Schools that teach robotics need a mecanum wheel robot car chassis that pupils can build on, program and repair. It must drive forwards and sideways and turn on the spot, so that a class can compare these motions. It runs indoors on dry, flat floors and over cable covers. Pupils will load it, bump it and hold its wheels.

The school adds its own cells and controller. The controller must sit under cover, and cells must change without tools. We also want a motor driver that fits, sold as an addition. Schools keep spare TT hobby gearmotors, so these must fit.

This is a cheap product. We are a small maker of school kits, working in sheet metal and plastics. We assemble by hand and cannot pay for press tools the size of the car. The drive units and wheels are to be our own make.

| Item | Target or limit |
|---|---|
| Volume | 4,000 a year |
| Size, ready to drive | at most 280 × 190 × 125 mm |
| Mass with cells and driver | at most 850 g |
| Payload on top | 0.5 kg |
| Clear area on top | at least 130 × 80 mm |
| Covered controller space | at least 90 × 60 × 30 mm |
| Speed, loaded, on the level | at least 0.4 m/s |
| Ramp, loaded | 10° |
| Ground clearance | at least 15 mm |
| Supply | two 18650 cells in series, 7.4 V, 65 to 69 mm long |
| Driving time | at least 60 min |
| Held wheel | no damage to motor or wiring |
| TT gearmotor | 5.4 mm shaft, 3.7 mm over flats; two 3 mm holes 17.5 mm apart, 20.5 mm from the shaft; pip 11.25 mm from the shaft |

## Design

**What the wheels must push and carry**

I estimate 695 g with cells and driver, and size the car for 750 g. With the payload that is 1.25 kg, or 12.3 N. The frame is stiff, so on an uneven floor two diagonal wheels may carry nearly everything: 6 N each with the payload near the middle.

On the ramp, gravity takes 12.3 × sin 10° = 2.1 N. I allow 0.6 N for rolling. Each wheel then needs 2.7 / 4 × 34 mm = 23 N mm.

**Wheel size and gear ratio**

A 130-size motor turns at 9,600 rpm. Geared 48 to 1, it gives 200 rpm free, about 30 N mm running and 80 N mm at its peak. A 24 to 1 gearbox would give only 15 N mm at the same motor load, too little for the ramp.

At 30 N mm the speed falls to 200 × (1 − 30/80) = 125 rpm. A 56 mm wheel would still give the ground clearance, but only 0.37 m/s. I choose 68 mm, which gives 0.45 m/s.

**Motors tail to tail**

A TT gearmotor reaches 53.8 mm from its shaft to its tail. With the motors pointing to the car's middle, axles 114 mm apart leave 6.4 mm between the tails. Pointing outward, the tails would stand 111 mm from the middle, and the motor leads would have to run back past the gearboxes to a driver in the middle.

**Two decks, with the cells at the rear**

A single deck could carry everything, but the controller would need a cover. A second deck is that cover, and it also carries the load. Six brass standoffs hold the decks 40 mm apart.

The cells could lie between the decks, but then every change would start with six screws. Their box therefore stands on top. In the middle it would leave about 106 mm at either end, short of the 130 mm wanted. At the rear it leaves 155 × 90 mm clear. The price is that the rear wheels carry about two thirds of the empty car.

**One folded sheet holds all four motors**

Separate brackets would add 16,000 pieces a year and their screws. Instead, four flanges fold down from the lower deck, each 57 mm long, in 1.5 mm aluminium 5052-H32. A wheel load of 6 N acts up to 30 mm outside the flange. At peak torque the slanted rollers also push the wheel sideways with 80 / 34 = 2.4 N, 34 mm below the axle. Across the row of openings 33.6 mm of metal remains, with a section modulus of 12.6 mm³, so the stress is (180 + 80) / 12.6 = 21 MPa. The alloy yields near 160 MPa.

Both decks are cut by laser, which needs no press tool. Ten holes of the lower deck lie within 1.5 mm of a bend and would be pulled out of shape, so they are drilled in a jig after folding, together with the four lower motor screw holes. The upper deck stays flat. Across its middle posts, 5 N bends a 100 mm strip by less than 0.1 mm, before allowing for the holes.

**Four gear stages on two axles**

The stages are 8 to 32 on a crown gear, 15 to 30, 18 to 27 and 9 to 36. All spur stages share a centre distance of 11.25 mm. Two axles therefore suffice: a steel pin behind the locating pip, and the output shaft, on which the second gear rides freely.

The gears are moulded acetal and the housing is moulded ABS in two halves. At 80 N mm the last stage carries 80 / 9 = 8.9 N on teeth 2 mm wide, about 30 MPa.

The wheel hangs outside the box, so the output shaft needs a bearing in each half. With 6 N at the worst point of the wheel, they carry about 20 N outside and 14 N inside. At full torque the sideways push and the gear teeth raise this to about 35 N and 22 N. The outer one then sees 35 / (5.4 × 2.15) = 3 MPa. The hollow, flatted part of the shaft sees 172 + 80 = 252 N mm on 10 mm³, or 25 MPa. This reverses every turn, and the sharp corner where the flats begin raises it. That peak must be set against acetal's fatigue strength, and the shaft needs a life test.

**Reaching the wheel from a short shaft**

The TT shaft ends 0.6 mm short of the wheel's inner face. A moulded coupler grips its flats and enters a hexagon in the hub. One tapping screw from outside draws the coupler home and clamps the hub on the coupler's end. Any wheel fits any corner.

**Ten rollers that make a circle**

Each wheel has ten barrel rollers at 45°, 11 mm across at the middle and 9.5 mm at the ends. This keeps the outline within about 0.05 mm of a 34 mm radius. There is a gap of some 10° between treads, where the axle dips about 0.1 mm.

A one-piece hub would trap the shapes between its two rows of lugs in the mould. Two ABS halves each draw along the axle. The slanted pin holes are drilled in an indexing jig. The rollers are TPU moulded over nylon cores, on 2 mm steel pins. Between lugs 23.8 mm apart, a core of 23.1 mm keeps 0.7 mm of end play, so that swelling nylon does not jam.

**Cells, driver and wiring**

The moulded battery box takes cells from 65 to 69 mm long on coil springs. Its lid slides 2.5 mm and lifts off. The screws under the cells are nylon.

The driver board hangs under the lower deck between the gearmotors, on five clinched standoffs. Its outline steps round the ends of the motor screws. A keyed six-pin socket rises through a deck window for the controller. Each motor is to be limited to 0.75 A, so four held wheels draw at most 3 A, the rating of the slide switch. Motor leads end in keyed plugs, and no lead crosses a moving joint.

**Building and repair**

We assemble the gearboxes and wheels at the bench. The gearmotors go behind their flanges with two long screws each; then come the board, the standoffs, and the upper deck with its battery box. Couplers and wheels go on last. To change a gearmotor, take off its wheel, coupler and the board, then undo two screws.

**Check against the brief**

- Size: met, 254 × 170 × 112 mm over the battery lid.
- Mass: met by estimate, 695 g; even 750 g leaves room.
- Payload: met for deck and flanges; shaft life to be tested.
- Clear top: met, 155 × 90 mm.
- Controller space: met, about 97 × 90 × 40 mm between the command socket and the supply leads.
- Speed: met by calculation, 0.45 m/s.
- Ramp: met for torque, 23 N mm against 30; grip to be tested.
- Ground clearance: met, 21 mm under the flanges.
- Cable covers: not shown. The buyer must give their height and slope; then the climbing torque can be worked out.
- Bumps: not shown. The wheels stand 10 mm outside the decks, so the shaft must be reckoned for a side knock.
- Motor driver: the board fits with its sockets. Its bridges and shunts aren't in the model yet, so their height is still to be checked.
- Forwards and sideways: met.
- Turning on the spot: missed as the wheels are placed. The drive of each wheel turns the car on an effective lever of only 71 − 57 = 14 mm. Exchanging left and right wheels makes this lever 57 + 71 = 128 mm, and the assembly sheet must say so.
- Cells: met, 65 to 69 mm.
- Driving time: met by calculation for a controller that draws up to 0.5 A. Even at 30 N mm, six times the 0.6 / 4 × 34 = 5 N mm of level driving, four motors at an estimated 0.58 A, pulsed down to 6 V, take 1.9 A from the cells; with the controller that is 2.4 A, and 2.6 Ah lasts 1.1 h.
- Held wheel: to be tested. It relies on the board's program cutting a motor after 2 s at its limit, and that program is still to be written. The controller's current, up to 1 A at its socket, passes through the same 3 A switch, so the total could peak at 4 A. Either the motor limit must come down or the switch be rated higher, and the total with four held wheels must be measured.
- TT spares: met for the mounting. The coupler's socket is tapered and would be up to 0.17 mm tight on a shaft without taper. That strains it by 0.17 / 3.7 = 4.6 %, beyond the yield of ABS, so spares need a wider socket or their own coupler, and that fit is to be tested.
- Volume: the laser and the moulds suit 4,000 a year. The hours of hand work, with 160,000 rollers to fit and 320,000 pin holes to drill, have yet to be worked out.
- Cost: not costed. Finished gearmotors and wheels could well be cheaper to buy than to make.

The gearbox has no gasket, so dust can enter.

design.py (build123d, millimetres) builds the pieces and their assembly, and ends with product, the parts list, where each made piece names the folder of its shop programs. Its other words: bodies: what moves as one, the first standing still; joins: how the copies of a body hold; joints: a tree, each at 0 in the pose drawn; couples: gears, screws, belts and cables; rolls: how it runs on the floor; cables: drawn only; order: each copy with the way it comes from, and how far; show: about six seconds of the product at work; along: threaded on before the wire is fixed; carries: the load of its use; yearly: how many are made in a year; spec: the ratings, loads, sizes and flows of such a product; drives: what moves each axis; tools: tool points with their payload. Part 1 of 2:

FILE: design.py
"""Four-wheel mecanum robot chassis: two decks, four gearmotors, four mecanum wheels and a battery box.

The front is at -x and the left side at -y.
"""

from functools import cache
from math import acos, cos, degrees, pi, radians, sin, sqrt, tan

from build123d import *


SIDES = (-1, 1)
DRAFT, LEAD_IN = 0.5, 0.3
LEAN = tan(radians(DRAFT))
ON_BASE = (Align.CENTER, Align.CENTER, Align.MIN)
HANGING = (Align.CENTER, Align.CENTER, Align.MAX)

# Chassis
LENGTH, WIDTH = 254, 170
SHEET, BEND_R = 1.5, 1.5
AXLE_X, WHEEL_R = 57, 34
LOWER_Z = 47
STANDOFF_L, STANDOFF_AF, STANDOFF_THREAD = 40, 4.7, 9
STANDOFF_DRILL, STANDOFF_DEPTH, STANDOFF_CHAMFER = 2.5, 11.5, 0.35
UPPER_Z = LOWER_Z + SHEET + STANDOFF_L
DECK_TOP = UPPER_Z + SHEET
M3, M3_CLEAR, M4_CLEAR = 3, 3.2, 4
WASHER_T, SPRING_WASHER_T = 0.5, 0.8

# Decks
WAIST_Y, TIP_X, TIP_Y, TAB_Y = 50, 93, 75, 74
BUMPER_R, BUMPER_Y = 160, 44
UPPER_TAB_W, UPPER_TAB_R, UPPER_TIP_R = 36, 2, 1.5
LOWER_TAB_W, LOWER_TAB_R, LOWER_TIP_R = 26, 4, 6
NOTCH_X, NOTCH_L, NOTCH_DEPTH = 37.5, 13, 1
SENSOR_X, SENSOR_D = 97.5, 19
SLOT_W, LONG_SLOT_X, LONG_SLOT_L = 3.6, 115, 66
SLANT_SLOT_AT, SLANT_SLOT_L, SLANT_SLOT_ANGLE = (106.5, 51), 30, 60
WINDOW_X, WINDOW_Y, WINDOW, WINDOW_STEP = 57.5, 24, (20, 10), (6.5, 4)
KEY_SLOT_AT, KEY_SLOT = (37, 28), (12, 3)
TAB_SLOT_Y, TAB_SLOT = 48, (15, 4.5)
SWITCH_SLOT_AT, SWITCH_SLOT = (-17.5, 14), (8.5, 4.5)
VENT_X, VENT_YS, VENT = 93, (17, 25, 33), (8, 4)


def left_and_right(*points):
    return [(x, side * y) for x, y in points for side in SIDES]


def front_and_rear(*points):
    return [(end * x, y) for x, y in points for end in SIDES]


def four_times(*points):
    return left_and_right(*front_and_rear(*points))


POSTS = four_times((98, 50.5)) + left_and_right((0, 56))
MODULE_HOLES = front_and_rear((81.5, 17.5), (81.5, -20.5), (43.5, 17.5), (43.5, -20.5))
BOARD_POSTS = [(x, y) for x in (-31, 26) for y in (-9.5, 13.5)] + MODULE_HOLES[:1]
CLINCH_D, CLINCH_L = 4.2, 6  # the lower deck's holes at BOARD_POSTS take flush self-clinching M3 standoffs
SMALL_HOLES = [
    *POSTS,
    *BOARD_POSTS[:4],
    *MODULE_HOLES,
    *four_times((123.5, 7), (115.5, 47.5), (108.5, 59), (7, 69.5), (84, 43.5)),
    *front_and_rear((24, -14.5)),
    *left_and_right((-84.5, 5), (20, 23.5)),
    (-31, 18.5),
]
LARGE_HOLES = [*front_and_rear((26, 0), (WINDOW_X, 0)), (3.5, 0), *left_and_right((-106.5, 32), (-26, 32))]
SMALL_EDGE_HOLES = front_and_rear((24, 43))
LARGE_EDGE_HOLES = left_and_right((-53.5, 43), (-35.5, 43))
UPPER_HOLES = four_times((45, 39), (29, 39)) + left_and_right((12.5, 44.5))
LOWER_HOLES = left_and_right((11, 42.5))

# Motor flanges
FLANGE_Y, FLANGE_X0, FLANGE_X1, FLANGE_BOTTOM, FLANGE_R = 47.5, 17.5, 74.5, 21, 3
BEND_Y = FLANGE_Y - BEND_R
RELIEF_Y, RELIEF_X, SHOULDER_X = 45, 78, 83
SHAFT_HOLE_D, PIP_HOLE_D, HOOK_HOLE = 11, 4.4, (8, 5.5)

# Gearbox, to the sizes of the TT gearmotor: x from the output shaft toward the motor, z along the shaft
CASE_HALF_H, CASE_HALF_W, CASE_WALL, CASE_R = 11.25, 9.5, 1.3, 3.5
CASE_END, NECK_END, NECK_FLAT = 26, 37, 8.5
CASE_FLOOR = CASE_HALF_W - CASE_WALL
MOUNT_X, MOUNT_PITCH, MOUNT_D = 20.5, 17.5, 3.1
MOUNT_HOLES = left_and_right((MOUNT_X, MOUNT_PITCH / 2))
EAR_L, EAR_W, EAR_T, EAR_HOLE = 5, 5.5, 2.6, 2.6
PIP_D, PIP_H, COLLAR_D, COLLAR_H = 4, 1.8, 8, 0.8
HOOK_X, HOOK_L, HOOK_W, HOOK_H = 30, 3.4, 4, 0.85
CASE_PEGS, PEG_D, PEG_L = left_and_right((-8.2, 8.2)), 1.7, 2.5
CASE_SCREWS, CASE_SCREW_D, CASE_SCREW_L, CASE_SCREW_Z = left_and_right((23.2, 5)), 1.7, 12, -7.5
SHAFT_D, SHAFT_AF, SHAFT_SHOULDER, SHAFT_TIP = 5.4, 3.7, 10.8, 18.4
SHAFT_PLAY, SHAFT_PILOT_DEPTH = 0.15, 8.8

# Gear train, 48 to 1
MODULE, PRESSURE_ANGLE, BACKLASH, TOOTH_DEPTH, ROOT_ROUND = 0.5, 20, 0.07, 1.2, 0.12
# Each spur stage: teeth and outside diameter of its pinion and its wheel, and the pinion's profile shift.
# The long teeth keep the contact ratio at 1.2 or more when the load has taken up all play.
SPUR_STAGES = (((15, 8.7), (30, 16), 0.2), ((18, 10.2), (27, 14.4), 0.2), ((9, 5.8), (36, 18.7), 0.45))
PINION_TEETH, PINION_D, PINION_ROOT_D, PINION_SHIFT, CROWN_TEETH = 8, 5.25, 3.25, 0.45, 32
PIN_X = MODULE * (SPUR_STAGES[0][0][0] + SPUR_STAGES[0][1][0]) / 2
PIN_D, PIN_BORE, PIN_SEAT, PIN_GUIDE, PIN_END, END_PLAY = 2, 2.1, 1.97, 2.04, 10.4, 0.1
GEAR_PIN_L, GEAR_HUB_D, THRUST_D = 18, 4.2, 6.4
JOURNAL_D, JOURNAL_PLAY, JOURNAL_BOSS_D, JOURNAL_END = 4, 0.15, 6.6, -7.5
CROWN_R, CROWN_FACE, RIM_PAD_D, RIM_PAD_GAP = 8.8, 1.2, 2.2, 0.05
CROWN_Z = (-4.8, -4.4, -2.85, -1.7, 1.7, 2.9)  # hub, disc, tooth root, tooth tip, pinion top, hub
SECOND_Z = (-0.9, -0.6, 1.4, 5.2)  # hub, wheel, wheel top, pinion top
THIRD_Z = (CROWN_Z[5] + END_PLAY, 3.3, 4.9, CASE_FLOOR - 2 * END_PLAY)  # hub, wheel, wheel top, pinion top
OUTPUT_Z = (SECOND_Z[3] + END_PLAY, 5.6, 7.6, 7.75)  # hub, wheel, wheel top, collar
GATE_D, GATE_R = 1.2, 4.7  # pin gates stand on the webs, where nothing runs
# The motor pinion: 0.04 tight on its shaft (2 % strain). Its teeth end 0.35 short of the third gear's rim and 0.65 below it.
PINION_Z, PINION_FACE, PINION_BORE, PINION_CAP = 3.4, 3.8, 1.96, 0.9

# Motor, to the sizes of the 130 frame: z along its shaft, from the front face
MOTOR_D, MOTOR_AF, CAN_L, MOTOR_L, CAN_WALL = 20, 15, 20, 25, 0.5
NOSE_D, NOSE_L, TAIL_D, TAIL_L = 6, 1.6, 10, 2.2
MOTOR_SHAFT_D, MOTOR_SHAFT_L = 2, 8.5
CAP_KEY, CRIMP_W, CRIMP_DEPTH, CRIMP_Z = (3.4, 2), 2.2, 1.1, -18.5
TAIL_SLOT_Y, TAIL_SLOT, TAIL_WELL_D = 3, (4, 1.2, 0.8), 3.2
ARMATURE_D, ARMATURE_Z, ARMATURE_L, COMMUTATOR_D = 12.6, -4.5, 10, 3.6
TAG_X, TAG_Y, TAG_Z, TAG_T, TAG_W = 5.2, -10, -22.4, 0.3, 2
STRAP_T, STRAP_W, STRAP_EYE_W, STRAP_EYE_L, STRAP_BAR, STRAP_RING_D = 0.85, 6.5, 10, 9.5, 1.9, 14

# Coupler, for the 6.7 mm hexagon of the wheel
COUPLER_D, COUPLER_ROUND_L, COUPLER_L, COUPLER_AF, COUPLER_SOCKET = 9, 10, 20, 6.7, 7
COUPLER_GRIP, HEX_PLAY, COUPLER_HOLE = 0.04, 0.1, 2.85  # a push fit on the shaft and a slip fit in the hub
WHEEL_SCREW_D, WHEEL_SCREW_L, HUB_SCREW_L, PILOT_D = 2.5, 22, 8, 2

# Wheel: z along its axle, from the middle plane
ROLLERS, ROLLER_ANGLE = 10, 45
PITCH = 360 / ROLLERS
HUB_HALF_W, HUB_WALL = 14, 1.6
WHEEL_Y = WIDTH / 2 - HUB_HALF_W
ROLLER_D, ROLLER_END_D, TREAD_L = 11, 9.5, 20
CORE_D, CORE_COLLAR_D, CORE_L, CORE_BORE = 6.6, 8.2, 23.1, 2.2  # its end play between the lugs leaves the nylon room to swell
ROLLER_X = WHEEL_R - ROLLER_D / 2
ROLLER_PIN_L, ROLLER_PIN_TIP, ROLLER_PIN_HOLE = 30, 14.2, 2
ROLLER_PIN_D, KNURL_D, KNURL_L = 1.98, 2.09, 3.5
ROLLER_PIN_POINT, ROLLER_LEAD_IN = 0.5, 0.4
LUG_FACE, LUG_BACK, LUG_R, LUG_X = 11.9, 15.5, 3.6, 27.5
BLIND_PIN_DEPTH, THROUGH_PIN_DEPTH = ROLLER_PIN_TIP - LUG_FACE, LUG_BACK - LUG_FACE + 0.2
LAND_Y, SCOOP_X, SCOOP_FLAT = 2.2, 20.3, 0.3
PANEL, PANEL_DEPTH = [(25.4, 2.4), (25.4, 6.5), (21.4, 6.5), (22.4, -1.2)], 0.4
DRUM_R, SPIGOT_H = 21.6, 1.5
BORE_R = DRUM_R - HUB_WALL
TRIM_R, TRIM_BORE_R, TRIM_Z, TRIM_T = 20.3, 12.9, 10.4, 1.6
DIAMONDS, DIAMOND_ROWS, DIAMOND_L, DIAMOND_H = 36, (14.4, 15.9, 17.4, 18.8), 2.8, 1
DISH_R, DISH_Z, DISH_STEPS, DISH_STEP = 9.3, 9.6, 4, 0.7
DIMPLES, DIMPLE_R, DIMPLE_D, DIMPLE_DEPTH, WELL_D = 6, 6.3, 2.6, 0.8, 6
HUB_SCREWS, HUB_SCREW_R, TRIM_PEG_D, TRIM_PEG_L = 3, 16.5, 2.5, 3.5
DOWEL_ANGLE, DOWEL_D, DOWEL_PLAY, SPIGOT_PLAY = 160, 3, 0.1, 0.16  # the halves' pin holes line up within 0.25, and the lead-ins catch 0.9

# Battery box, for two 18650 cells: z from its underside. The lid slides off toward the switch, as its arrow points.
BOX_X, BOX_W, BOX_L, BOX_H, BOX_R = 104, 41, 90, 22, 2.5
BOX_WALL, BOX_FLOOR, SEAM_Z, BOX_EDGE_R, LID_EDGE_R = 1.2, 2, 13, 1, 1.6
END_WALL, LID_PLAY, LID_SLIDE = 2, 0.1, 2.5
END_WALL_Y, NEAR_WALL_Y = BOX_L / 2 - END_WALL, BOX_WALL - BOX_L / 2
TAB_W, TAB_L, EYE_D, EYE_Z, LID_PEG_L = 7, 3.6, 3.2, 12.4, 1
TONGUE_W, TONGUE_Z, LINTEL_T, BARB_H, BARB_ANGLE = 6, 19.85, 0.8, 0.6, 60  # the catch under the grip
LEAD_X, LEAD_Z, LEAD_NOTCH_W = -14.5, 8.5, 2
TIE_W, TIE_T, TIE_HEAD = 1.8, 0.9, (3, 3.6, 3)
GRIP_Y, GRIP_LENGTHS, GRIP_PITCH = 38.5, (9, 6.5, 4, 1.5), 2
CELL_D, CELL_L, CELL_X = 18.4, 68, 9.5  # protected 18650 cells; the bay takes any from 65 to 69 long
CELL_Z = BOX_FLOOR + CELL_D / 2
BAY_YS, PARTITION_T, PARTITION_TOP = (-32.3, 42.8), 1.65, 16  # the faces behind the contacts
CONTACT_T, CONTACT_W, CONTACT_R, BUTTON_D, BUTTON_H = 0.4, 17, 0.8, 2.8, 1.5
LUG_W, LUG_H, LUG_HOLE_D, LUG_HOLE_Z = 3, 3.8, 1.5, 18.2  # solder lug
LANCE_X, LANCE_W, LANCE_L, LANCE_ROOT_Z, LANCE_RISE = 5.5, 2, 8, 3, 3  # the lances spring 0.4 at a strain of 0.4 %
CONTACT_SLOT, CONTACT_PLAY, LIP_W, LIP_T, POCKET_DEPTH = 0.5, 0.3, 1, 1, 1.1
SPRING_D, SPRING_WIRE, SPRING_COILS, SPRING_FREE = 7, 0.55, 3, 11.5  # 4.3 N on a cell of 65 and 7.8 N on one of 68
SPRING_L = BAY_YS[1] - BAY_YS[0] - 2 * CONTACT_T - BUTTON_H - CELL_L
# Slide switch, to the sizes of the 3 A type SS12D10, with its pins clipped
SWITCH_X, SWITCH, SWITCH_WINDOW, SWITCH_TRAVEL, RIB_T = 9.5, (12.7, 6.4, 6.7), (8.6, 6.3), 3, 1.1
KNOB, SWITCH_PIN, SWITCH_PITCH = (3.9, 3, 3.9), (1.3, 2, 0.8), 4.7
SWITCH_Y, SWITCH_Z = NEAR_WALL_Y + 1.3, SEAM_Z - SWITCH[2] / 2
BOX_SCREWS = [(VENT_X - BOX_X, VENT_YS[1]), (LONG_SLOT_X - BOX_X, -VENT_YS[1])]
COUNTERSUNK_HEAD_R, BOX_SCREW_SUNK = 3.36, 0.25  # ISO 10642 M3, sunk clear of the cells

# Driver board, the owner's addition to the kit, hung face down under the lower deck
# Its outline is given as on the car. An ear on its back carries the command socket up through a window of the deck.
BOARD_OUTLINE = [(-37, -18), (42, -18), (42, 18), (-39.3, 18), (-39.3, 22.5), (-44.3, 27.5), (-80, 27.5), (-86, 21.5), (-86, 13), (-64, -9), (-46, -9)]
BOARD_T, BOARD_R = 1.6, 1.5
MOTOR_SOCKET_AT, SUPPLY_SOCKET_AT, COMMAND_SOCKET_AT, COMMAND_PINS = (9, 12), (30, 2), (-WINDOW_X, WINDOW_Y - 0.5), 6
XH_SOCKET, XH_PITCH, XH_MATED = (7.4, 5.75, 7), 2.5, 9.8  # JST XH
VH_SOCKET, VH_PITCH, VH_MATED, VH_SETBACK = (7.9, 8.5, 9.4), 3.96, 16.5, 4  # JST VH, side entry
LEAD_D, WIRE_D = 1.5, 1.2


# ---------------------------------------------------------------- Frame


def deck_plan(tip_r, tab_w, tab_r):
    """Outline and openings that both decks share."""
    end = LENGTH / 2
    shoulder = (end - BUMPER_R + sqrt(BUMPER_R**2 - BUMPER_Y**2), BUMPER_Y)
    with BuildSketch() as plan:
        with BuildLine():
            nose = RadiusArc((shoulder[0], -shoulder[1]), shoulder, -BUMPER_R)
            TangentArc(shoulder, (TIP_X, TIP_Y), tangent=nose % 1)
            TangentArc((shoulder[0], -shoulder[1]), (TIP_X, -TIP_Y), tangent=-(nose % 0))
            Line((TIP_X, -TIP_Y), (TIP_X, TIP_Y))
        make_face()
        fillet(plan.vertices().group_by(Axis.X)[0], tip_r)
        mirror(about=Plane.YZ)
        Rectangle(2 * TIP_X + 2, 2 * WAIST_Y)
        RectangleRounded(tab_w, 2 * TAB_Y, tab_r)

        with Locations(*front_and_rear((SENSOR_X, 0))):
            Circle(SENSOR_D / 2, mode=Mode.SUBTRACT)
        with Locations(*front_and_rear((LONG_SLOT_X, 0))):
            SlotOverall(LONG_SLOT_L, SLOT_W, rotation=90, mode=Mode.SUBTRACT)
        for x, y in four_times(SLANT_SLOT_AT):
            with Locations((x, y)):
                SlotCenterToCenter(SLANT_SLOT_L, SLOT_W, rotation=SLANT_SLOT_ANGLE * (-1 if x * y > 0 else 1), mode=Mode.SUBTRACT)
        for at, size in (
            (four_times((WINDOW_X, WINDOW_Y)), WINDOW),
            (four_times((WINDOW_X, WINDOW_Y - WINDOW[1] / 2)), (WINDOW_STEP[0], 2 * WINDOW_STEP[1])),
            (four_times(KEY_SLOT_AT), KEY_SLOT),
            (left_and_right((0, TAB_SLOT_Y)), TAB_SLOT),
            ([SWITCH_SLOT_AT], SWITCH_SLOT),
        ):
            with Locations(*at):
                Rectangle(*size, mode=Mode.SUBTRACT)
        with Locations(*SMALL_HOLES):
            Circle(M3_CLEAR / 2, mode=Mode.SUBTRACT)
        with Locations(*LARGE_HOLES):
            Circle(M4_CLEAR / 2, mode=Mode.SUBTRACT)
    return plan.sketch


def upper_plan():
    with BuildSketch() as plan:
        add(deck_plan(UPPER_TIP_R, UPPER_TAB_W, UPPER_TAB_R))
        with Locations(*four_times(*((VENT_X, y) for y in VENT_YS))):
            Rectangle(*VENT, mode=Mode.SUBTRACT)
        with Locations(*four_times((NOTCH_X, WAIST_Y))):
            Rectangle(NOTCH_L, 2 * NOTCH_DEPTH, mode=Mode.SUBTRACT)
        with Locations(*UPPER_HOLES, *SMALL_EDGE_HOLES):
            Circle(M3_CLEAR / 2, mode=Mode.SUBTRACT)
        with Locations(*LARGE_EDGE_HOLES):
            Circle(M4_CLEAR / 2, mode=Mode.SUBTRACT)
    return plan.sketch


def make_upper_deck():
    with BuildPart() as deck:
        extrude(upper_plan(), SHEET)
    return deck.part


def lower_plan():
    """The flat middle of the lower deck, up to the start of its four bends."""
    tab, outside = LOWER_TAB_W / 2, WAIST_Y + 1
    with BuildSketch() as bay:
        Polygon(
            (tab, outside), (tab, RELIEF_Y), (FLANGE_X0, RELIEF_Y), (FLANGE_X0, BEND_Y), (FLANGE_X1, BEND_Y),
            (FLANGE_X1, RELIEF_Y), (RELIEF_X, RELIEF_Y), (SHOULDER_X, WAIST_Y), (SHOULDER_X, outside), align=None,
        )
        fillet(bay.vertices().group_by(Axis.Y)[0], 0.8)
        mirror(about=Plane.YZ)
        mirror(about=Plane.XZ)
    with BuildSketch() as plan:
        add(deck_plan(LOWER_TIP_R, LOWER_TAB_W, LOWER_TAB_R))
        add(bay.sketch, mode=Mode.SUBTRACT)
        with Locations(*LOWER_HOLES):
            Circle(M3_CLEAR / 2, mode=Mode.SUBTRACT)
        with Locations(*BOARD_POSTS):
            Circle(CLINCH_D / 2, mode=Mode.SUBTRACT)
    return plan.sketch


def flange_plan():
    """A rear flange, laid out downward from the end of its bend, with the openings for a TT gearmotor."""
    depth, axle = LOWER_Z - BEND_R - FLANGE_BOTTOM, LOWER_Z - BEND_R - WHEEL_R
    with BuildSketch() as plan:
        with Locations((FLANGE_X0, 0)):
            Rectangle(FLANGE_X1 - FLANGE_X0, depth, align=Align.MIN)
        fillet(plan.vertices().group_by(Axis.Y)[-1], FLANGE_R)
        with Locations((AXLE_X, axle)):
            Circle(SHAFT_HOLE_D / 2, mode=Mode.SUBTRACT)
        with Locations((AXLE_X - PIN_X, axle)):
            Circle(PIP_HOLE_D / 2, mode=Mode.SUBTRACT)
        with Locations((AXLE_X - HOOK_X, axle)):
            SlotOverall(*HOOK_HOLE, mode=Mode.SUBTRACT)
    return plan.sketch


def make_lower_deck():
    face = Plane((0, FLANGE_Y, -BEND_R), x_dir=(1, 0, 0), z_dir=(0, 1, 0))
    with BuildPart() as flanges:
        extrude(face * flange_plan(), SHEET)
        with Locations(face):
            with Locations(*((AXLE_X - x, LOWER_Z - BEND_R - WHEEL_R + y) for x, y in MOUNT_HOLES)):
                Cylinder(M3_CLEAR / 2, 4 * SHEET, mode=Mode.SUBTRACT)
        with BuildSketch(Plane.XY.offset(-BEND_R)):
            with Locations((FLANGE_X0, FLANGE_Y)):
                Rectangle(FLANGE_X1 - FLANGE_X0, SHEET, align=Align.MIN)
        revolve(axis=Axis((0, BEND_Y, -BEND_R), (1, 0, 0)), revolution_arc=90)
        mirror(about=Plane.YZ)
        mirror(about=Plane.XZ)
    with BuildPart() as deck:
        extrude(lower_plan(), SHEET, dir=(0, 0, 1))
        add(flanges.part)
        with Locations(*SMALL_EDGE_HOLES):
            Cylinder(M3_CLEAR / 2, 2 * SHEET, mode=Mode.SUBTRACT)
        with Locations(*LARGE_EDGE_HOLES):
            Cylinder(M4_CLEAR / 2, 2 * SHEET, mode=Mode.SUBTRACT)
    return deck.part


def make_standoff():
    flat, corner, half = STANDOFF_AF / 2, STANDOFF_AF / sqrt(3), STANDOFF_L / 2
    point = STANDOFF_DRILL / 2 / tan(radians(59))
    with BuildPart() as standoff:
        with BuildSketch():
            RegularPolygon(corner, 6)
        extrude(amount=half)
        with BuildSketch(Plane.XZ):
            Polygon(
                (0, half), (0, half - STANDOFF_DEPTH), (STANDOFF_DRILL / 2, half - STANDOFF_DEPTH + point),
                (STANDOFF_DRILL / 2, half - STANDOFF_THREAD), (M3 / 2, half - STANDOFF_THREAD), (M3 / 2, half), align=None,
            )
            with Locations((flat + 0.05, half)):
                Polygon((0, 0), (STANDOFF_CHAMFER, -STANDOFF_CHAMFER), (STANDOFF_CHAMFER, 0), align=None)
        revolve(axis=Axis.Z, mode=Mode.SUBTRACT)
        mirror(about=Plane.XY)
    return standoff.part


# ---------------------------------------------------------------- Gearmotor


def two_flats(d, across):
    with BuildSketch() as shape:
        Circle(d / 2)
        Rectangle(2 * d, across, mode=Mode.INTERSECT)
    return shape.sketch


def post(d, z0, z1, draft=DRAFT):
    """A round boss or core pin that is d across at z0 and narrows toward z1."""
    plane = Plane((0, 0, z0), z_dir=(0, 0, 1 if z1 > z0 else -1))
    return Solid.make_cone(d / 2, d / 2 - abs(z1 - z0) * tan(radians(draft)), abs(z1 - z0), plane)


def polar(r, angle):
    return r * cos(radians(angle)), r * sin(radians(angle))


def lead_in(d, z, way, size=LEAD_IN):
    """The chamfer at the mouth of a bore that starts at z and runs up (1) or down (-1)."""
    return Solid.make_cone(d / 2 + size, d / 2 - size, 2 * size, Plane((0, 0, z), z_dir=(0, 0, way)))


def spur_gear(teeth, tip_d, shift, depth=TOOTH_DEPTH):
    """Involute teeth with rounded roots; inside the base circle the flanks are radial."""
    pitch, alpha = MODULE * teeth / 2, radians(PRESSURE_ANGLE)
    base, tip, root = pitch * cos(alpha), tip_d / 2, tip_d / 2 - depth
    thick = MODULE * (pi / 2 + 2 * shift * tan(alpha)) - BACKLASH

    def half_angle(r):
        a = acos(min(base / r, 1))
        return degrees(thick / 2 / pitch + tan(alpha) - alpha - tan(a) + a)

    foot = root + ROOT_ROUND
    start = max(base, foot)
    flank = [(r, half_angle(r)) for r in (start, (start + tip) / 2, tip)]
    step, wide = 360 / teeth, flank[0][1]
    with BuildLine() as tooth:
        for side in SIDES:
            ThreePointArc(*(polar(r, side * a) for r, a in flank))
            if start > foot:
                Line(polar(foot, side * wide), polar(start, side * wide))
        Line(polar(tip, -flank[2][1]), polar(tip, flank[2][1]))
        ThreePointArc(polar(foot, wide), polar(root, step / 2), polar(foot, step - wide))
    with BuildSketch() as gear:
        make_face([edge.rotate(Axis.Z, k * step) for k in range(teeth) for edge in tooth.edges()])
    return gear.sketch


def pinion_of(stage):
    pinion, _, shift = SPUR_STAGES[stage]
    return spur_gear(*pinion, shift)


def wheel_of(stage):
    _, wheel, shift = SPUR_STAGES[stage]
    return spur_gear(*wheel, -shift)


def make_motor_pinion():
    """Pressed on until the shaft's end meets the floor of its blind bore."""
    bore = MOTOR_SHAFT_L - PINION_Z
    with BuildPart() as pinion:
        extrude(spur_gear(PINION_TEETH, PINION_D, PINION_SHIFT, (PINION_D - PINION_ROOT_D) / 2), PINION_FACE)
        Cylinder(PINION_ROOT_D / 2 - 0.025, bore + PINION_CAP, align=ON_BASE)
        Cylinder(PINION_BORE / 2, bore, align=ON_BASE, mode=Mode.SUBTRACT)
        add(lead_in(PINION_BORE, 0, 1), mode=Mode.SUBTRACT)
    return pinion.part


def make_crown_gear():
    """Drawn seated on its boss, where the motor pinion's thrust holds it."""
    hub, disc, root, tip, pinion, top = CROWN_Z
    slope, middle = tan(radians(PRESSURE_ANGLE + 2)), -MODULE * (PINION_TEETH / 2 + PINION_SHIFT)
    half = [pi * MODULE / 4 - 1.5 * BACKLASH + (middle - z) * slope for z in (root, tip)]
    with BuildPart() as tooth:
        with BuildSketch(Plane.YZ.offset(CROWN_R - 0.05)):
            Polygon((-half[0], root), (half[0], root), (half[1], tip), (-half[1], tip), align=None)
        extrude(amount=-CROWN_FACE)
    with BuildPart() as gear:
        with Locations((0, 0, disc)):
            Cylinder(CROWN_R, root - disc, align=ON_BASE)
        with PolarLocations(0, CROWN_TEETH, start_angle=180 / CROWN_TEETH):
            add(tooth.part)
        extrude(Plane.XY.offset(root) * pinion_of(0), pinion - root)
        with Locations((GATE_R, 0, hub)):
            Cylinder(GATE_D / 2, disc - hub, align=ON_BASE)
        with Locations((0, 0, hub)):
            Cylinder(GEAR_HUB_D / 2, top - hub, align=ON_BASE)
            Cylinder(PIN_BORE / 2, top - hub, align=ON_BASE, mode=Mode.SUBTRACT)
        add(lead_in(PIN_BORE, top, -1), mode=Mode.SUBTRACT)
    return gear.part


def compound_gear(stage, levels, hub_d):
    """The wheel of one stage under the pinion of the next, on a thrust ring."""
    hub, wheel, pinion, top = levels
    with BuildPart() as gear:
        extrude(Plane.XY.offset(wheel) * wheel_of(stage), pinion - wheel)
        extrude(Plane.XY.offset(pinion) * pinion_of(stage + 1), top - pinion)
        for x, d in ((0, hub_d), (GATE_R, GATE_D)):
            with Locations((x, 0, hub)):
                Cylinder(d / 2, wheel - hub, align=ON_BASE)
    return gear.part


def journal_bore(z):
    """The running bore round the drafted journal at that level."""
    return JOURNAL_D - 2 * LEAN * (OUTPUT_Z[0] - z) + JOURNAL_PLAY


def make_second_gear():
    """Turns freely on the output shaft's journal."""
    hub, top = SECOND_Z[0], SECOND_Z[3]
    with BuildPart() as gear:
        add(compound_gear(0, SECOND_Z, THRUST_D))
        add([post(journal_bore(top), top, hub), lead_in(journal_bore(top), top, -1)], mode=Mode.SUBTRACT)
    return gear.part


def make_third_gear():
    hub, top = THIRD_Z[0], THIRD_Z[3]
    with BuildPart() as gear:
        add(compound_gear(1, THIRD_Z, GEAR_HUB_D))
        with Locations((0, 0, hub)):
            Cylinder(PIN_BORE / 2, top - hub, align=ON_BASE, mode=Mode.SUBTRACT)
        add(lead_in(PIN_BORE, top, -1), mode=Mode.SUBTRACT)
    return gear.part


def make_output_gear():
    """Its shaft runs in the outer gearcase and its journal in the inner one, so both halves carry the overhung wheel."""
    hub, wheel, wheel_top, collar = OUTPUT_Z
    with BuildPart() as gear:
        extrude(Plane.XY.offset(wheel) * wheel_of(2), wheel_top - wheel)
        with Locations((0, 0, wheel)):
            Cylinder(COLLAR_D / 2, collar - wheel, align=ON_BASE)
            Cylinder(SHAFT_D / 2, SHAFT_SHOULDER - wheel, align=ON_BASE)
            Cylinder(THRUST_D / 2, wheel - hub, align=HANGING)
        extrude(Plane.XY.offset(SHAFT_SHOULDER) * two_flats(SHAFT_D, SHAFT_AF), SHAFT_TIP - SHAFT_SHOULDER, taper=DRAFT)
        chamfer(gear.edges().group_by(Axis.Z)[-1], LEAD_IN)
        add(post(JOURNAL_D, hub, JOURNAL_END))
        fillet(gear.edges().filter_by_position(Axis.Z, hub - 0.01, hub + 0.01).sort_by(SortBy.RADIUS)[0], 0.25)
        chamfer(gear.edges().group_by(Axis.Z)[0], LEAD_IN)
        add(post(PILOT_D, SHAFT_TIP, SHAFT_TIP - SHAFT_PILOT_DEPTH, 0.6), mode=Mode.SUBTRACT)
    return gear.part


@cache
def case_half():
    """What both halves of the gearbox share, standing on the joint face."""
    length, middle = CASE_END + CASE_HALF_H, (CASE_END - CASE_HALF_H) / 2
    with BuildPart() as shell:
        with BuildSketch() as plan:
            with Locations((middle, 0)):
                Rectangle(length, 2 * CASE_HALF_H)
            fillet(plan.vertices().group_by(Axis.X)[0], CASE_R)
        extrude(amount=CASE_HALF_W, taper=DRAFT)
        fillet(shell.edges().group_by(Axis.Z)[-1], 0.6)
    with BuildPart() as room:
        with BuildSketch():
            with Locations((middle, 0)):
                RectangleRounded(length - 2 * CASE_WALL, 2 * (CASE_HALF_H - CASE_WALL), 1)
        extrude(amount=CASE_FLOOR, taper=DRAFT)
        for at, d in ((CASE_PEGS, 3.9), (MOUNT_HOLES, 5.6), (CASE_SCREWS, 4.2)):
            with Locations(*at):
                add(post(d, CASE_FLOOR, 0), mode=Mode.SUBTRACT)
        with BuildSketch(Plane.XY.offset(CASE_FLOOR)):
            with Locations(*left_and_right((CASE_END - 1.5, 8))):
                Rectangle(7, 6)
        extrude(amount=-CASE_FLOOR, taper=DRAFT, mode=Mode.SUBTRACT)
    with BuildPart() as neck:
        extrude(Plane.YZ.offset(CASE_END - 1) * two_flats(2 * CASE_HALF_H - 0.2, 2 * NECK_FLAT), NECK_END - CASE_END + 1)
        split(bisect_by=Plane(origin=(NECK_END, 0, 0), z_dir=(-1, 0, -LEAN)))
        split(bisect_by=Plane.XY)
        with BuildSketch(Plane.XZ):
            with Locations((HOOK_X - HOOK_L / 2, NECK_FLAT)):
                Polygon((0, 0), (HOOK_L, 0), (1, HOOK_H), (0, HOOK_H), align=None)
        extrude(amount=HOOK_W / 2, both=True)
    with BuildPart() as motor_seat:
        extrude(Plane.YZ.offset(CASE_END) * two_flats(MOTOR_D + 0.1, MOTOR_AF + 0.1), MOTOR_L)
        split(bisect_by=Plane(origin=(CASE_END, 0, 0), z_dir=(1, 0, -LEAN)))
        with Locations(Plane.YZ.offset(CASE_END)):
            Cylinder(NOSE_D / 2 + 0.02, 4 * CASE_WALL)
    with BuildPart() as half:
        add(shell.part)
        add(neck.part)
        with BuildSketch():
            with Locations((-CASE_HALF_H, 0)):
                RectangleRounded(2 * EAR_L, EAR_W, 1)
            with Locations((-CASE_HALF_H - EAR_L / 2, 0)):
                Circle(EAR_HOLE / 2, mode=Mode.SUBTRACT)
        extrude(amount=EAR_T / 2)
        add([room.part, motor_seat.part], mode=Mode.SUBTRACT)
        with Locations(*MOUNT_HOLES):
            add(post(MOUNT_D + 0.16, 0, CASE_HALF_W), mode=Mode.SUBTRACT)
    return half.part


def make_outer_case():
    """The half that lies against the flange. It holds the output shaft and the gear pin, and the train is built up in it."""
    with BuildPart() as case:
        add(case_half())
        with Locations((0, 0, OUTPUT_Z[3] + END_PLAY)):
            Cylinder(COLLAR_D / 2, CASE_HALF_W + COLLAR_H - OUTPUT_Z[3] - END_PLAY, align=ON_BASE)
        Cylinder((SHAFT_D + SHAFT_PLAY) / 2, 2 * CASE_HALF_W, align=ON_BASE, mode=Mode.SUBTRACT)
        with Locations((PIN_X, 0, CASE_HALF_W)):
            Cylinder(PIP_D / 2, PIP_H, align=ON_BASE)
        chamfer(case.edges().group_by(Axis.Z)[-1], LEAD_IN)
        add(lead_in(SHAFT_D + SHAFT_PLAY, OUTPUT_Z[3] + END_PLAY, 1), mode=Mode.SUBTRACT)
        with Locations((PIN_X, 0, CASE_FLOOR)):
            Cylinder(PIN_SEAT / 2, PIN_END - CASE_FLOOR, align=ON_BASE, mode=Mode.SUBTRACT)
            add(lead_in(PIN_SEAT, 0, 1), mode=Mode.SUBTRACT)
        with Locations(*CASE_PEGS):
            Cylinder(PEG_D / 2 + 0.06, PEG_L + 1, align=ON_BASE, mode=Mode.SUBTRACT)
        with Locations(*CASE_SCREWS):
            Cylinder(0.4 * CASE_SCREW_D, 6.5, align=ON_BASE, mode=Mode.SUBTRACT)
    return case.part


def make_inner_case():
    """The half that closes over the gear pin and the journal. A pad backs the crown gear's rim under the motor pinion."""
    pin_top, bearing_top = CROWN_Z[0], SECOND_Z[0] - END_PLAY
    with BuildPart() as bearing:
        add(post(JOURNAL_BOSS_D, -CASE_FLOOR, bearing_top))
        add([post(journal_bore(bearing_top), bearing_top, -CASE_FLOOR), lead_in(journal_bore(bearing_top), bearing_top, -1)], mode=Mode.SUBTRACT)
        # Its upper part stands open toward the crown gear.
        with BuildSketch(Plane.XY.offset(pin_top)):
            with Locations((JOURNAL_BOSS_D + 1.2, 0)):
                Rectangle(2 * JOURNAL_BOSS_D, 2 * JOURNAL_BOSS_D)
        extrude(amount=CASE_FLOOR, taper=-DRAFT, mode=Mode.SUBTRACT)
    with BuildPart() as case:
        add(case_half(), rotation=(180, 0, 0))
        add(bearing.part)
        with Locations((PIN_X, 0)):
            add(post(GEAR_HUB_D + 0.2, -CASE_FLOOR, pin_top))
            Cylinder(PIN_GUIDE / 2, CASE_FLOOR, align=HANGING, mode=Mode.SUBTRACT)
            add(lead_in(PIN_GUIDE, pin_top, -1), mode=Mode.SUBTRACT)
        with Locations((PIN_X + CROWN_R - RIM_PAD_D / 2, 0)):
            add(post(RIM_PAD_D, -CASE_FLOOR, CROWN_Z[1] - RIM_PAD_GAP))
        with Locations(*CASE_PEGS):
            Cylinder(PEG_D / 2, PEG_L, align=ON_BASE)
        chamfer(case.edges().group_by(Axis.Z)[-1], LEAD_IN)
        with Locations(*CASE_SCREWS):
            add(post(CASE_SCREW_D + 0.35, 0, CASE_SCREW_Z), mode=Mode.SUBTRACT)
            with Locations((0, 0, CASE_SCREW_Z)):
                Cylinder(CASE_SCREW_D, CASE_HALF_W, align=HANGING, mode=Mode.SUBTRACT)
    return case.part


def strap_inside():
    """The strap's inner face from the motor's tail to one end, as (y, z)."""
    return [(MOTOR_AF / 2 + 0.1, -MOTOR_L), (NECK_FLAT + 0.02, CASE_END - NECK_END - 1), (NECK_FLAT + 0.13, CASE_END - HOOK_X + HOOK_L / 2 + STRAP_BAR)]


def make_strap():
    path = strap_inside()
    end = path[-1][1]
    with BuildPart() as strap:
        with BuildSketch(Plane.YZ):
            with BuildLine():
                FilletPolyline(*((-y, z) for y, z in path[::-1]), *path, radius=1.2)
                offset(amount=STRAP_T, side=Side.RIGHT)
            make_face()
        extrude(amount=STRAP_EYE_W / 2, both=True)
        with BuildSketch(Plane.XZ):
            with Locations((0, end)):
                Rectangle(STRAP_W, 2 * MOTOR_L, align=(Align.CENTER, Align.MAX))
                RectangleRounded(STRAP_EYE_W, STRAP_EYE_L, 1, align=(Align.CENTER, Align.MAX))
            with Locations((0, end - STRAP_BAR)):
                Rectangle(HOOK_W + 1.4, HOOK_L + 1.6, align=(Align.CENTER, Align.MAX), mode=Mode.SUBTRACT)
        extrude(amount=MOTOR_D, both=True, mode=Mode.INTERSECT)
        extrude(Plane.XY.offset(-MOTOR_L) * two_flats(STRAP_RING_D, STRAP_RING_D - 1.4), -STRAP_T)
        with Locations((0, 0, -MOTOR_L)):
            Cylinder(TAIL_D / 2 + 0.1, 4 * STRAP_T, mode=Mode.SUBTRACT)
    return strap.part


@cache
def crimp():
    """One of the can's two tabs, bent in over the end cap."""
    with BuildPart() as tab:
        with BuildSketch(Plane.XZ):
            with Locations((MOTOR_D / 2 - 0.1, CRIMP_Z - CAN_WALL)):
                Rectangle(CRIMP_DEPTH - 0.3, CAN_WALL, align=(Align.MAX, Align.MIN))
                Rectangle(CAN_WALL - 0.1, CAP_KEY[1], align=(Align.MAX, Align.MIN))
        extrude(amount=CRIMP_W / 2, both=True)
    return tab.part


def make_motor_can():
    with BuildPart() as can:
        extrude(two_flats(MOTOR_D, MOTOR_AF), -CAN_L)
        fillet(can.edges().group_by(Axis.Z)[-1], 0.8)
        Cylinder(NOSE_D / 2, NOSE_L, align=ON_BASE)
        extrude(Plane.XY.offset(-CAN_WALL) * two_flats(MOTOR_D - 2 * CAN_WALL, MOTOR_AF - 2 * CAN_WALL), -CAN_L, mode=Mode.SUBTRACT)
        Cylinder(MOTOR_SHAFT_D / 2 + 0.02, 2 * NOSE_L, mode=Mode.SUBTRACT)
        with Locations((0, 0, -CAN_L)):
            Box(2 * MOTOR_D, *CAP_KEY, align=ON_BASE, mode=Mode.SUBTRACT)
        with PolarLocations(0, 2):
            add(crimp())
    return can.part


def make_motor_magnet():
    with BuildPart() as magnet:
        with BuildSketch(Plane.XY.offset(ARMATURE_Z + 1.5)):
            Circle(MOTOR_D / 2 - CAN_WALL)
            Circle(ARMATURE_D / 2 + 0.4, mode=Mode.SUBTRACT)
            with Locations((3, 0)):
                Rectangle(MOTOR_D, MOTOR_AF - 2 * CAN_WALL, align=(Align.MIN, Align.CENTER), mode=Mode.INTERSECT)
        extrude(amount=-ARMATURE_L - 3)
    return magnet.part


@cache
def make_motor_brush():
    """A leaf that bears on the commutator; its outer end is the solder tag."""
    touch = COMMUTATOR_D / 2
    path = [(TAG_X - TAG_T / 2, TAG_Y), (TAG_X - TAG_T / 2, -5), (touch, -1.5), (touch, 2)]
    with BuildPart() as brush:
        with BuildSketch():
            Polygon(*((x + TAG_T, y) for x, y in path), *path[::-1], align=None)
        extrude(amount=TAG_W / 2, both=True)
    return brush.part


BRUSHES = [Pos(0, 0, TAG_Z) * Rot(0, turn, 0) for turn in (0, 180)]


def make_motor_cap():
    with BuildPart() as cap:
        extrude(Plane.XY.offset(-CAN_L) * two_flats(MOTOR_D, MOTOR_AF), CAN_L - MOTOR_L)
        fillet(cap.edges().group_by(Axis.Z)[0], 1.5)
        with BuildSketch(Plane.XY.offset(-CAN_L)):
            Circle(MOTOR_D / 2)
            Rectangle(MOTOR_D + 1, CAP_KEY[0], mode=Mode.INTERSECT)
        extrude(amount=CAP_KEY[1])
        with BuildSketch(Plane.XY.offset(-MOTOR_L)):
            Circle(TAIL_D / 2)
            with Locations((0, -3.8)):
                Rectangle(TAIL_D, TAIL_D, align=(Align.CENTER, Align.MAX), mode=Mode.SUBTRACT)
        extrude(amount=-TAIL_L)
        chamfer(cap.edges().group_by(Axis.Z)[0], 0.5)
        with Locations((0, 0, -MOTOR_L - TAIL_L)):
            Cylinder(TAIL_WELL_D / 2, TAIL_SLOT[2], align=ON_BASE, mode=Mode.SUBTRACT)
            with Locations((0, TAIL_SLOT_Y)):
                Box(*TAIL_SLOT, align=ON_BASE, mode=Mode.SUBTRACT)
        with PolarLocations(0, 2):
            add(crimp(), mode=Mode.SUBTRACT)
            with Locations((MOTOR_D / 2 + CRIMP_DEPTH, 0, CRIMP_Z)):
                Cylinder(2 * CRIMP_DEPTH, MOTOR_L, align=HANGING, mode=Mode.SUBTRACT)
        extrude(Plane.XY.offset(1.2 - MOTOR_L) * two_flats(MOTOR_D - 3, MOTOR_AF - 3), MOTOR_L, mode=Mode.SUBTRACT)
        Cylinder(MOTOR_SHAFT_D / 2 + 0.02, 3 * MOTOR_L, mode=Mode.SUBTRACT)
        with Locations(*BRUSHES):
            add(make_motor_brush(), mode=Mode.SUBTRACT)
    return cap.part


@cache
def make_motor_armature():
    with BuildPart() as armature:
        with BuildSketch(Plane.XY.offset(ARMATURE_Z)):
            Circle(ARMATURE_D / 2)
            Circle(ARMATURE_D / 2 - 1, mode=Mode.SUBTRACT)
            Circle(2)
            with PolarLocations(ARMATURE_D / 4, 3):
                Rectangle(ARMATURE_D / 2 - 1, 1.8)
            with PolarLocations(ARMATURE_D / 2, 3, start_angle=60):
                Rectangle(4, 1.6, mode=Mode.SUBTRACT)
        extrude(amount=-ARMATURE_L)
        with Locations((0, 0, MOTOR_SHAFT_L)):
            Cylinder(MOTOR_SHAFT_D / 2, MOTOR_SHAFT_L + MOTOR_L + TAIL_L + 0.6, align=HANGING)
        with Locations((0, 0, -CAN_WALL - END_PLAY)):
            Cylinder(COMMUTATOR_D / 2, MOTOR_L - CAN_WALL - 1.2 - 2 * END_PLAY, align=HANGING)
    return armature.part


def make_motor_winding():
    with BuildPart() as coil:
        with BuildSketch(Plane.YZ.offset(2.1)):
            with Locations((0, ARMATURE_Z - ARMATURE_L / 2)):
                RectangleRounded(5, ARMATURE_L + 4, 2)
                Rectangle(1.8, ARMATURE_L, mode=Mode.SUBTRACT)
        extrude(amount=2.5)
    with BuildPart() as winding:
        with PolarLocations(0, 3):
            add(coil.part)
        with Locations((0, 0, ARMATURE_Z - ARMATURE_L - 1)):
            Cylinder(3, 1.6, align=HANGING)
            Cylinder(COMMUTATOR_D / 2, 1.6, align=HANGING, mode=Mode.SUBTRACT)
    return winding.part


def make_coupler():
    """Its socket has the taper of the shaft and grips it; its hexagon slips into the hub. The screw draws it home and clamps the hub on its end."""
    under = COUPLER_GRIP + 2 * LEAN * (SHAFT_TIP - COUPLER_SOCKET - SHAFT_SHOULDER)
    with BuildPart() as coupler:
        add(post(COUPLER_D, COUPLER_ROUND_L, 0))
        with BuildSketch(Plane.XY.offset(COUPLER_ROUND_L)):
            RegularPolygon(COUPLER_AF / 2, 6, major_radius=False)
        extrude(amount=COUPLER_L - COUPLER_ROUND_L, taper=DRAFT)
        chamfer(coupler.edges().group_by(Axis.Z)[-1], 0.5)
        extrude(two_flats(SHAFT_D - under, SHAFT_AF - under), COUPLER_SOCKET, taper=DRAFT, mode=Mode.SUBTRACT)
        chamfer(coupler.edges().group_by(Axis.Z)[0], 0.4)
        add(post(COUPLER_HOLE, COUPLER_L, COUPLER_SOCKET), mode=Mode.SUBTRACT)
    return coupler.part


# ---------------------------------------------------------------- Wheel

ROLLER_AXIS = Vector(0, *polar(1, ROLLER_ANGLE))
ACROSS_ROLLER = Vector(0, *polar(1, ROLLER_ANGLE + 90))


def roller_plane(along, hand=1):
    """Square to the first roller's axis, so far along it. Hand 1 leans like a right-hand thread."""
    way = Vector(0, hand * ROLLER_AXIS.Y, ROLLER_AXIS.Z)
    return Plane(Vector(ROLLER_X, 0, 0) + way * along, x_dir=(1, 0, 0), z_dir=way)


def lug_corner(along):
    return Vector(LUG_X, 0, 0) + ROLLER_AXIS * along - ACROSS_ROLLER * LUG_R


def scoop_planes(along):
    """The V behind a lug: the lug's back or face, and the wall that rises from it to the next land."""
    corner = lug_corner(LUG_BACK)
    apex = Vector(SCOOP_X, (LUG_BACK - HUB_HALF_W * ROLLER_AXIS.Z) / ROLLER_AXIS.Y, HUB_HALF_W)
    land = Vector(LUG_X, LAND_Y, HUB_HALF_W + 0.2).rotate(Axis.Z, PITCH)
    return roller_plane(along), Plane(lug_corner(along), z_dir=(land - corner).cross(apex - corner))


@cache
def hub_crown():
    """The ten lugs of a right-hand hub half, with the lands and scoops between them."""
    corners = [Vector(LUG_X, y).rotate(Axis.Z, k * PITCH) for k in range(ROLLERS) for y in (LAND_Y, lug_corner(LUG_BACK).Y)]
    with BuildSketch() as star:
        Polygon(*corners, align=None)
    with BuildPart() as lug:
        extrude(star.sketch, HUB_HALF_W - HUB_WALL / 2)
        for plane in scoop_planes(LUG_FACE):
            split(bisect_by=plane)
        with BuildSketch(roller_plane(LUG_FACE)):
            with Locations((LUG_X - ROLLER_X, 0)):
                Circle(LUG_R)
                Rectangle(2 * LUG_R, 3 * LUG_R, align=(Align.MIN, Align.CENTER), mode=Mode.INTERSECT)
        extrude(amount=LUG_BACK - LUG_FACE)
    with BuildPart() as scoop:
        with Locations((WHEEL_R - 10, 14, HUB_HALF_W)):
            Box(20, 20, HUB_HALF_W)
        back, wall = scoop_planes(LUG_BACK)
        between = (back.z_dir + wall.z_dir).normalized()
        for plane in (back, wall, Plane(wall.origin + between * SCOOP_FLAT, z_dir=between)):
            split(bisect_by=plane)
    with BuildPart() as crown:
        extrude(Plane.XY.offset(HUB_HALF_W) * star.sketch, -HUB_WALL)
        add(post(2 * DRUM_R, HUB_HALF_W - HUB_WALL, 0, 1))
        with PolarLocations(0, ROLLERS):
            add(lug.part)
            add(scoop.part, mode=Mode.SUBTRACT)
        with BuildSketch(Plane.XY.offset(HUB_HALF_W)):
            with PolarLocations(0, ROLLERS):
                Polygon(*PANEL, align=None)
        extrude(amount=-PANEL_DEPTH, mode=Mode.SUBTRACT)
    return crown.part


def pin_seat(inner, hand=1):
    """Where the drill enters the first lug, and how deep it goes: through an inner lug from its back, into an outer one from its face."""
    return (-roller_plane(LUG_BACK, hand), THROUGH_PIN_DEPTH) if inner else (roller_plane(LUG_FACE, hand), BLIND_PIN_DEPTH)


def drilled(blank, inner):
    """A right-hand hub half with the countersunk seats of its roller pins."""
    r, (mouth, depth) = ROLLER_PIN_HOLE / 2, pin_seat(inner)
    with BuildPart() as hole:
        with BuildSketch(Plane.XZ):
            Polygon((0, 0), (r + ROLLER_LEAD_IN, 0), (r, ROLLER_LEAD_IN), (r, depth), (0, depth + r / tan(radians(59))), align=None)
        revolve(axis=Axis.Z)
    with BuildPart() as hub:
        add(blank)
        with PolarLocations(0, ROLLERS):
            add(mouth * hole.part, mode=Mode.SUBTRACT)
    return hub.part


@cache
def outer_hub_blank():
    lip_z, under = DISH_Z + DISH_STEPS * DISH_STEP, TRIM_Z - HUB_WALL
    steps = [(DISH_R + i * DISH_STEP, DISH_Z + j * DISH_STEP) for k in range(DISH_STEPS) for i, j in ((k, k), (k, k + 1))]
    with BuildPart() as hub:
        add(hub_crown())
        with BuildSketch(Plane.XZ):
            Polygon(
                (0, DISH_Z + 0.5), (WELL_D / 2 + 0.9, DISH_Z + 0.5), (WELL_D / 2 + 1.2, DISH_Z), *steps,
                (TRIM_BORE_R - 0.1, lip_z), (TRIM_BORE_R - 0.1, TRIM_Z), (TRIM_R + 0.1, TRIM_Z), (TRIM_R + 0.1, lip_z),
                (TRIM_R + 0.9, HUB_HALF_W), (0, HUB_HALF_W), align=None,
            )
            Polygon(
                (WELL_D / 2 + 1.2, 0), (BORE_R, 0), (BORE_R - 0.2, under), (DISH_R + 2, under),
                (DISH_R + 1.2, DISH_Z - HUB_WALL), (WELL_D / 2 + 1.35, DISH_Z - HUB_WALL), align=None,
            )
        revolve(axis=Axis.Z, mode=Mode.SUBTRACT)
        add(post(WELL_D + 0.2, 0, DISH_Z + 0.5), mode=Mode.SUBTRACT)
        with Locations((0, 0, DISH_Z)):
            with PolarLocations(DIMPLE_R, DIMPLES, start_angle=18):
                Cylinder(DIMPLE_D / 2, DIMPLE_DEPTH, align=HANGING, mode=Mode.SUBTRACT)
        with PolarLocations(HUB_SCREW_R - 1, HUB_SCREWS):
            add(post(2 * WHEEL_SCREW_D + 0.4, under, 0, 1))
            add(post(PILOT_D, 0, under - 0.5, 0.6), mode=Mode.SUBTRACT)
        with PolarLocations(HUB_SCREW_R, HUB_SCREWS, start_angle=180):
            add(post(2 * TRIM_PEG_D, under, TRIM_Z - TRIM_PEG_L))
            Cylinder(TRIM_PEG_D / 2, TRIM_Z, align=ON_BASE, mode=Mode.SUBTRACT)
        with Locations(polar(HUB_SCREW_R, DOWEL_ANGLE)):
            add(post(DOWEL_D + 2 * LEAN * (under + 0.2), under + 0.2, -HUB_WALL))
        chamfer(hub.edges().group_by(Axis.Z)[0], 0.4)
    return hub.part

@cache
def inner_hub_blank():
    socket_z = WHEEL_Y - (FLANGE_Y - CASE_HALF_W + SHAFT_TIP - COUPLER_SOCKET + COUPLER_L)
    socket_top = socket_z + COUPLER_L - COUPLER_ROUND_L - 0.5
    with BuildPart() as hub:
        add(hub_crown())
        add(post(2 * BORE_R + 0.2, HUB_HALF_W, HUB_WALL, 1), mode=Mode.SUBTRACT)
        add(post(COUPLER_AF + 4.4, HUB_WALL, socket_top, 1))
        with BuildSketch(Plane.XY.offset(HUB_WALL)):
            with PolarLocations((BORE_R + 5) / 2, HUB_SCREWS * 2, start_angle=30):
                Rectangle(BORE_R - 4, 1.3)
        extrude(amount=6, taper=1)
        with BuildSketch(Plane.XY.offset(socket_z)):
            RegularPolygon((COUPLER_AF + HEX_PLAY) / 2 - LEAN * (COUPLER_L - COUPLER_ROUND_L), 6, major_radius=False)
        extrude(amount=socket_top - socket_z, taper=-DRAFT, mode=Mode.SUBTRACT)
        chamfer(hub.faces().filter_by(Plane.XY).filter_by_position(Axis.Z, socket_top - 0.01, socket_top + 0.01)[0].inner_wires()[0].edges(), 0.3)
        with BuildSketch():
            Circle(BORE_R - SPIGOT_PLAY / 2)
            Circle(BORE_R - 1.3, mode=Mode.SUBTRACT)
        extrude(amount=-SPIGOT_H)
        chamfer(hub.edges().group_by(Axis.Z)[0].sort_by(SortBy.RADIUS)[-1], 0.4)
        Cylinder(M3_CLEAR / 2, 2 * socket_z, mode=Mode.SUBTRACT)
        with PolarLocations(HUB_SCREW_R - 1, HUB_SCREWS):
            Cylinder(WHEEL_SCREW_D / 2 + 0.15, 2 * HUB_WALL, mode=Mode.SUBTRACT)
        with Locations(polar(HUB_SCREW_R, -DOWEL_ANGLE)):
            Cylinder((DOWEL_D + DOWEL_PLAY) / 2, HUB_WALL, align=ON_BASE, mode=Mode.SUBTRACT)
    return hub.part


@cache
def make_outer_hub_right():
    return drilled(outer_hub_blank(), inner=False)


@cache
def make_inner_hub_right():
    return drilled(inner_hub_blank(), inner=True)


def make_outer_hub_left():
    with BuildPart() as hub:
        add(mirror(make_outer_hub_right(), about=Plane.XZ, mode=Mode.PRIVATE))
    return hub.part


def make_inner_hub_left():
    with BuildPart() as hub:
        add(mirror(make_inner_hub_right(), about=Plane.XZ, mode=Mode.PRIVATE))
    return hub.part


def diamond(r):
    across = 0.94 * pi * r / DIAMONDS
    with BuildPart() as stud:
        for z, size in ((0, 1), (DIAMOND_H, 0.12)):
            with BuildSketch(Plane.XY.offset(TRIM_T + z)):
                Polygon(*((x * size * DIAMOND_L / 2, y * size * across) for x, y in ((1, 0), (0, 1), (-1, 0), (0, -1))), align=None)
        loft(ruled=True)
    return stud.part


def make_wheel_trim():
    with BuildPart() as trim:
        Cylinder(TRIM_R, TRIM_T, align=ON_BASE)
        Cylinder(TRIM_BORE_R, TRIM_T, align=ON_BASE, mode=Mode.SUBTRACT)
        with PolarLocations(HUB_SCREW_R, HUB_SCREWS, start_angle=180):
            Cylinder(TRIM_PEG_D / 2 - 0.05, TRIM_PEG_L - 0.5, align=HANGING)
        chamfer(trim.edges().group_by(Axis.Z)[0], 0.3)
        for row, r in enumerate(DIAMOND_ROWS):
            stud = diamond(r)
            with PolarLocations(r, DIAMONDS, start_angle=row * 180 / DIAMONDS):
                add(stud)
    return trim.part


def make_roller_core():
    with BuildPart() as core:
        Cylinder(CORE_COLLAR_D / 2, CORE_L)
        fillet(core.edges().filter_by(GeomType.CIRCLE), 0.5)
        with BuildSketch(Plane.XZ):
            with Locations((CORE_D / 2, 0)):
                Rectangle(CORE_D, TREAD_L, align=(Align.MIN, Align.CENTER))
        revolve(axis=Axis.Z, mode=Mode.SUBTRACT)
        Cylinder(CORE_BORE / 2, CORE_L, mode=Mode.SUBTRACT)
        add([lead_in(CORE_BORE, end * CORE_L / 2, -end, ROLLER_LEAD_IN) for end in SIDES], mode=Mode.SUBTRACT)
    return core.part


def make_roller_tread():
    """The barrel's arc keeps the wheel's outline round."""
    half = TREAD_L / 2
    with BuildPart() as tread:
        with BuildSketch(Plane.XZ):
            with BuildLine():
                ThreePointArc((ROLLER_END_D / 2, -half), (ROLLER_D / 2, 0), (ROLLER_END_D / 2, half))
                Polyline((ROLLER_END_D / 2, half), (CORE_D / 2, half), (CORE_D / 2, -half), (ROLLER_END_D / 2, -half))
            make_face()
        revolve(axis=Axis.Z)
    return tread.part


# ---------------------------------------------------------------- Battery box


SEAM, FLOOR = Plane.XY.offset(SEAM_Z), Plane.XY.offset(BOX_FLOOR)
FROM_FACE = (Align.CENTER, Align.MIN)
INNER_W = BOX_W - 2 * BOX_WALL
LID_END = END_WALL_Y - LID_PLAY / 2
BARB_Y = END_WALL_Y + LID_PLAY / 2 + LINTEL_T
TAB_SEAT_Y = NEAR_WALL_Y + LID_PLAY / 2


@cache
def box_outside(way):
    """The box's outer form above (1) or below (-1) the seam."""
    with BuildPart() as form:
        with BuildSketch(SEAM):
            RectangleRounded(BOX_W, BOX_L, BOX_R)
        extrude(amount=BOX_H - SEAM_Z if way > 0 else -SEAM_Z, taper=DRAFT)
        fillet(form.edges().group_by(Axis.Z)[-1 if way > 0 else 0], LID_EDGE_R if way > 0 else BOX_EDGE_R)
    return form.part


def bay_end(end):
    """On the underside of the box, at the foot of the face behind the near (0) or far (1) contacts, with y toward the cells."""
    way = 1 - 2 * end
    return Pos(0, BAY_YS[end] + way * (CELL_Z - BOX_FLOOR) * LEAN) * Rot(0, 0, 180 * end)


def contact_wall(thick, slots):
    """A wall with a lipped slot (middle, width) for each contact. Above the seam its ends guide the lid."""
    height = PARTITION_TOP - BOX_FLOOR
    with BuildPart() as wall:
        with BuildSketch(FLOOR):
            with Locations((0, -thick)):
                Rectangle(INNER_W + BOX_WALL / 2, thick + CONTACT_SLOT + LIP_T, align=FROM_FACE)
        extrude(amount=height, taper=DRAFT)
        for x, width in slots:
            for y, size in ((0, (width + CONTACT_PLAY, CONTACT_SLOT)), (CONTACT_SLOT / 2, (width - 2 * LIP_W, 2 * LIP_T))):
                with BuildSketch(FLOOR):
                    with Locations((x, y)):
                        Rectangle(*size, align=FROM_FACE)
                extrude(amount=height, taper=-DRAFT, mode=Mode.SUBTRACT)
        with BuildSketch(SEAM):
            with Locations(*front_and_rear((INNER_W / 2 - LID_PLAY + BOX_WALL, 0))):
                Rectangle(2 * BOX_WALL, 4 * PARTITION_T)
        extrude(amount=height, taper=-DRAFT, mode=Mode.SUBTRACT)
    return wall.part


@cache
def lance_pockets():
    """Cored up through the floor; the contacts' lances spring into them and catch under their tops."""
    with BuildPart() as pockets:
        for end, depth in ((0, PARTITION_T + 0.1), (1, POCKET_DEPTH)):
            with BuildSketch(Plane(bay_end(end))):
                with Locations(*front_and_rear(*((CELL_X + s * LANCE_X, 0.07 - depth) for s in SIDES))):
                    Rectangle(LANCE_W + 0.8, depth, align=FROM_FACE)
            extrude(amount=LANCE_ROOT_Z + LANCE_L + 0.1, taper=DRAFT)
    return pockets.part
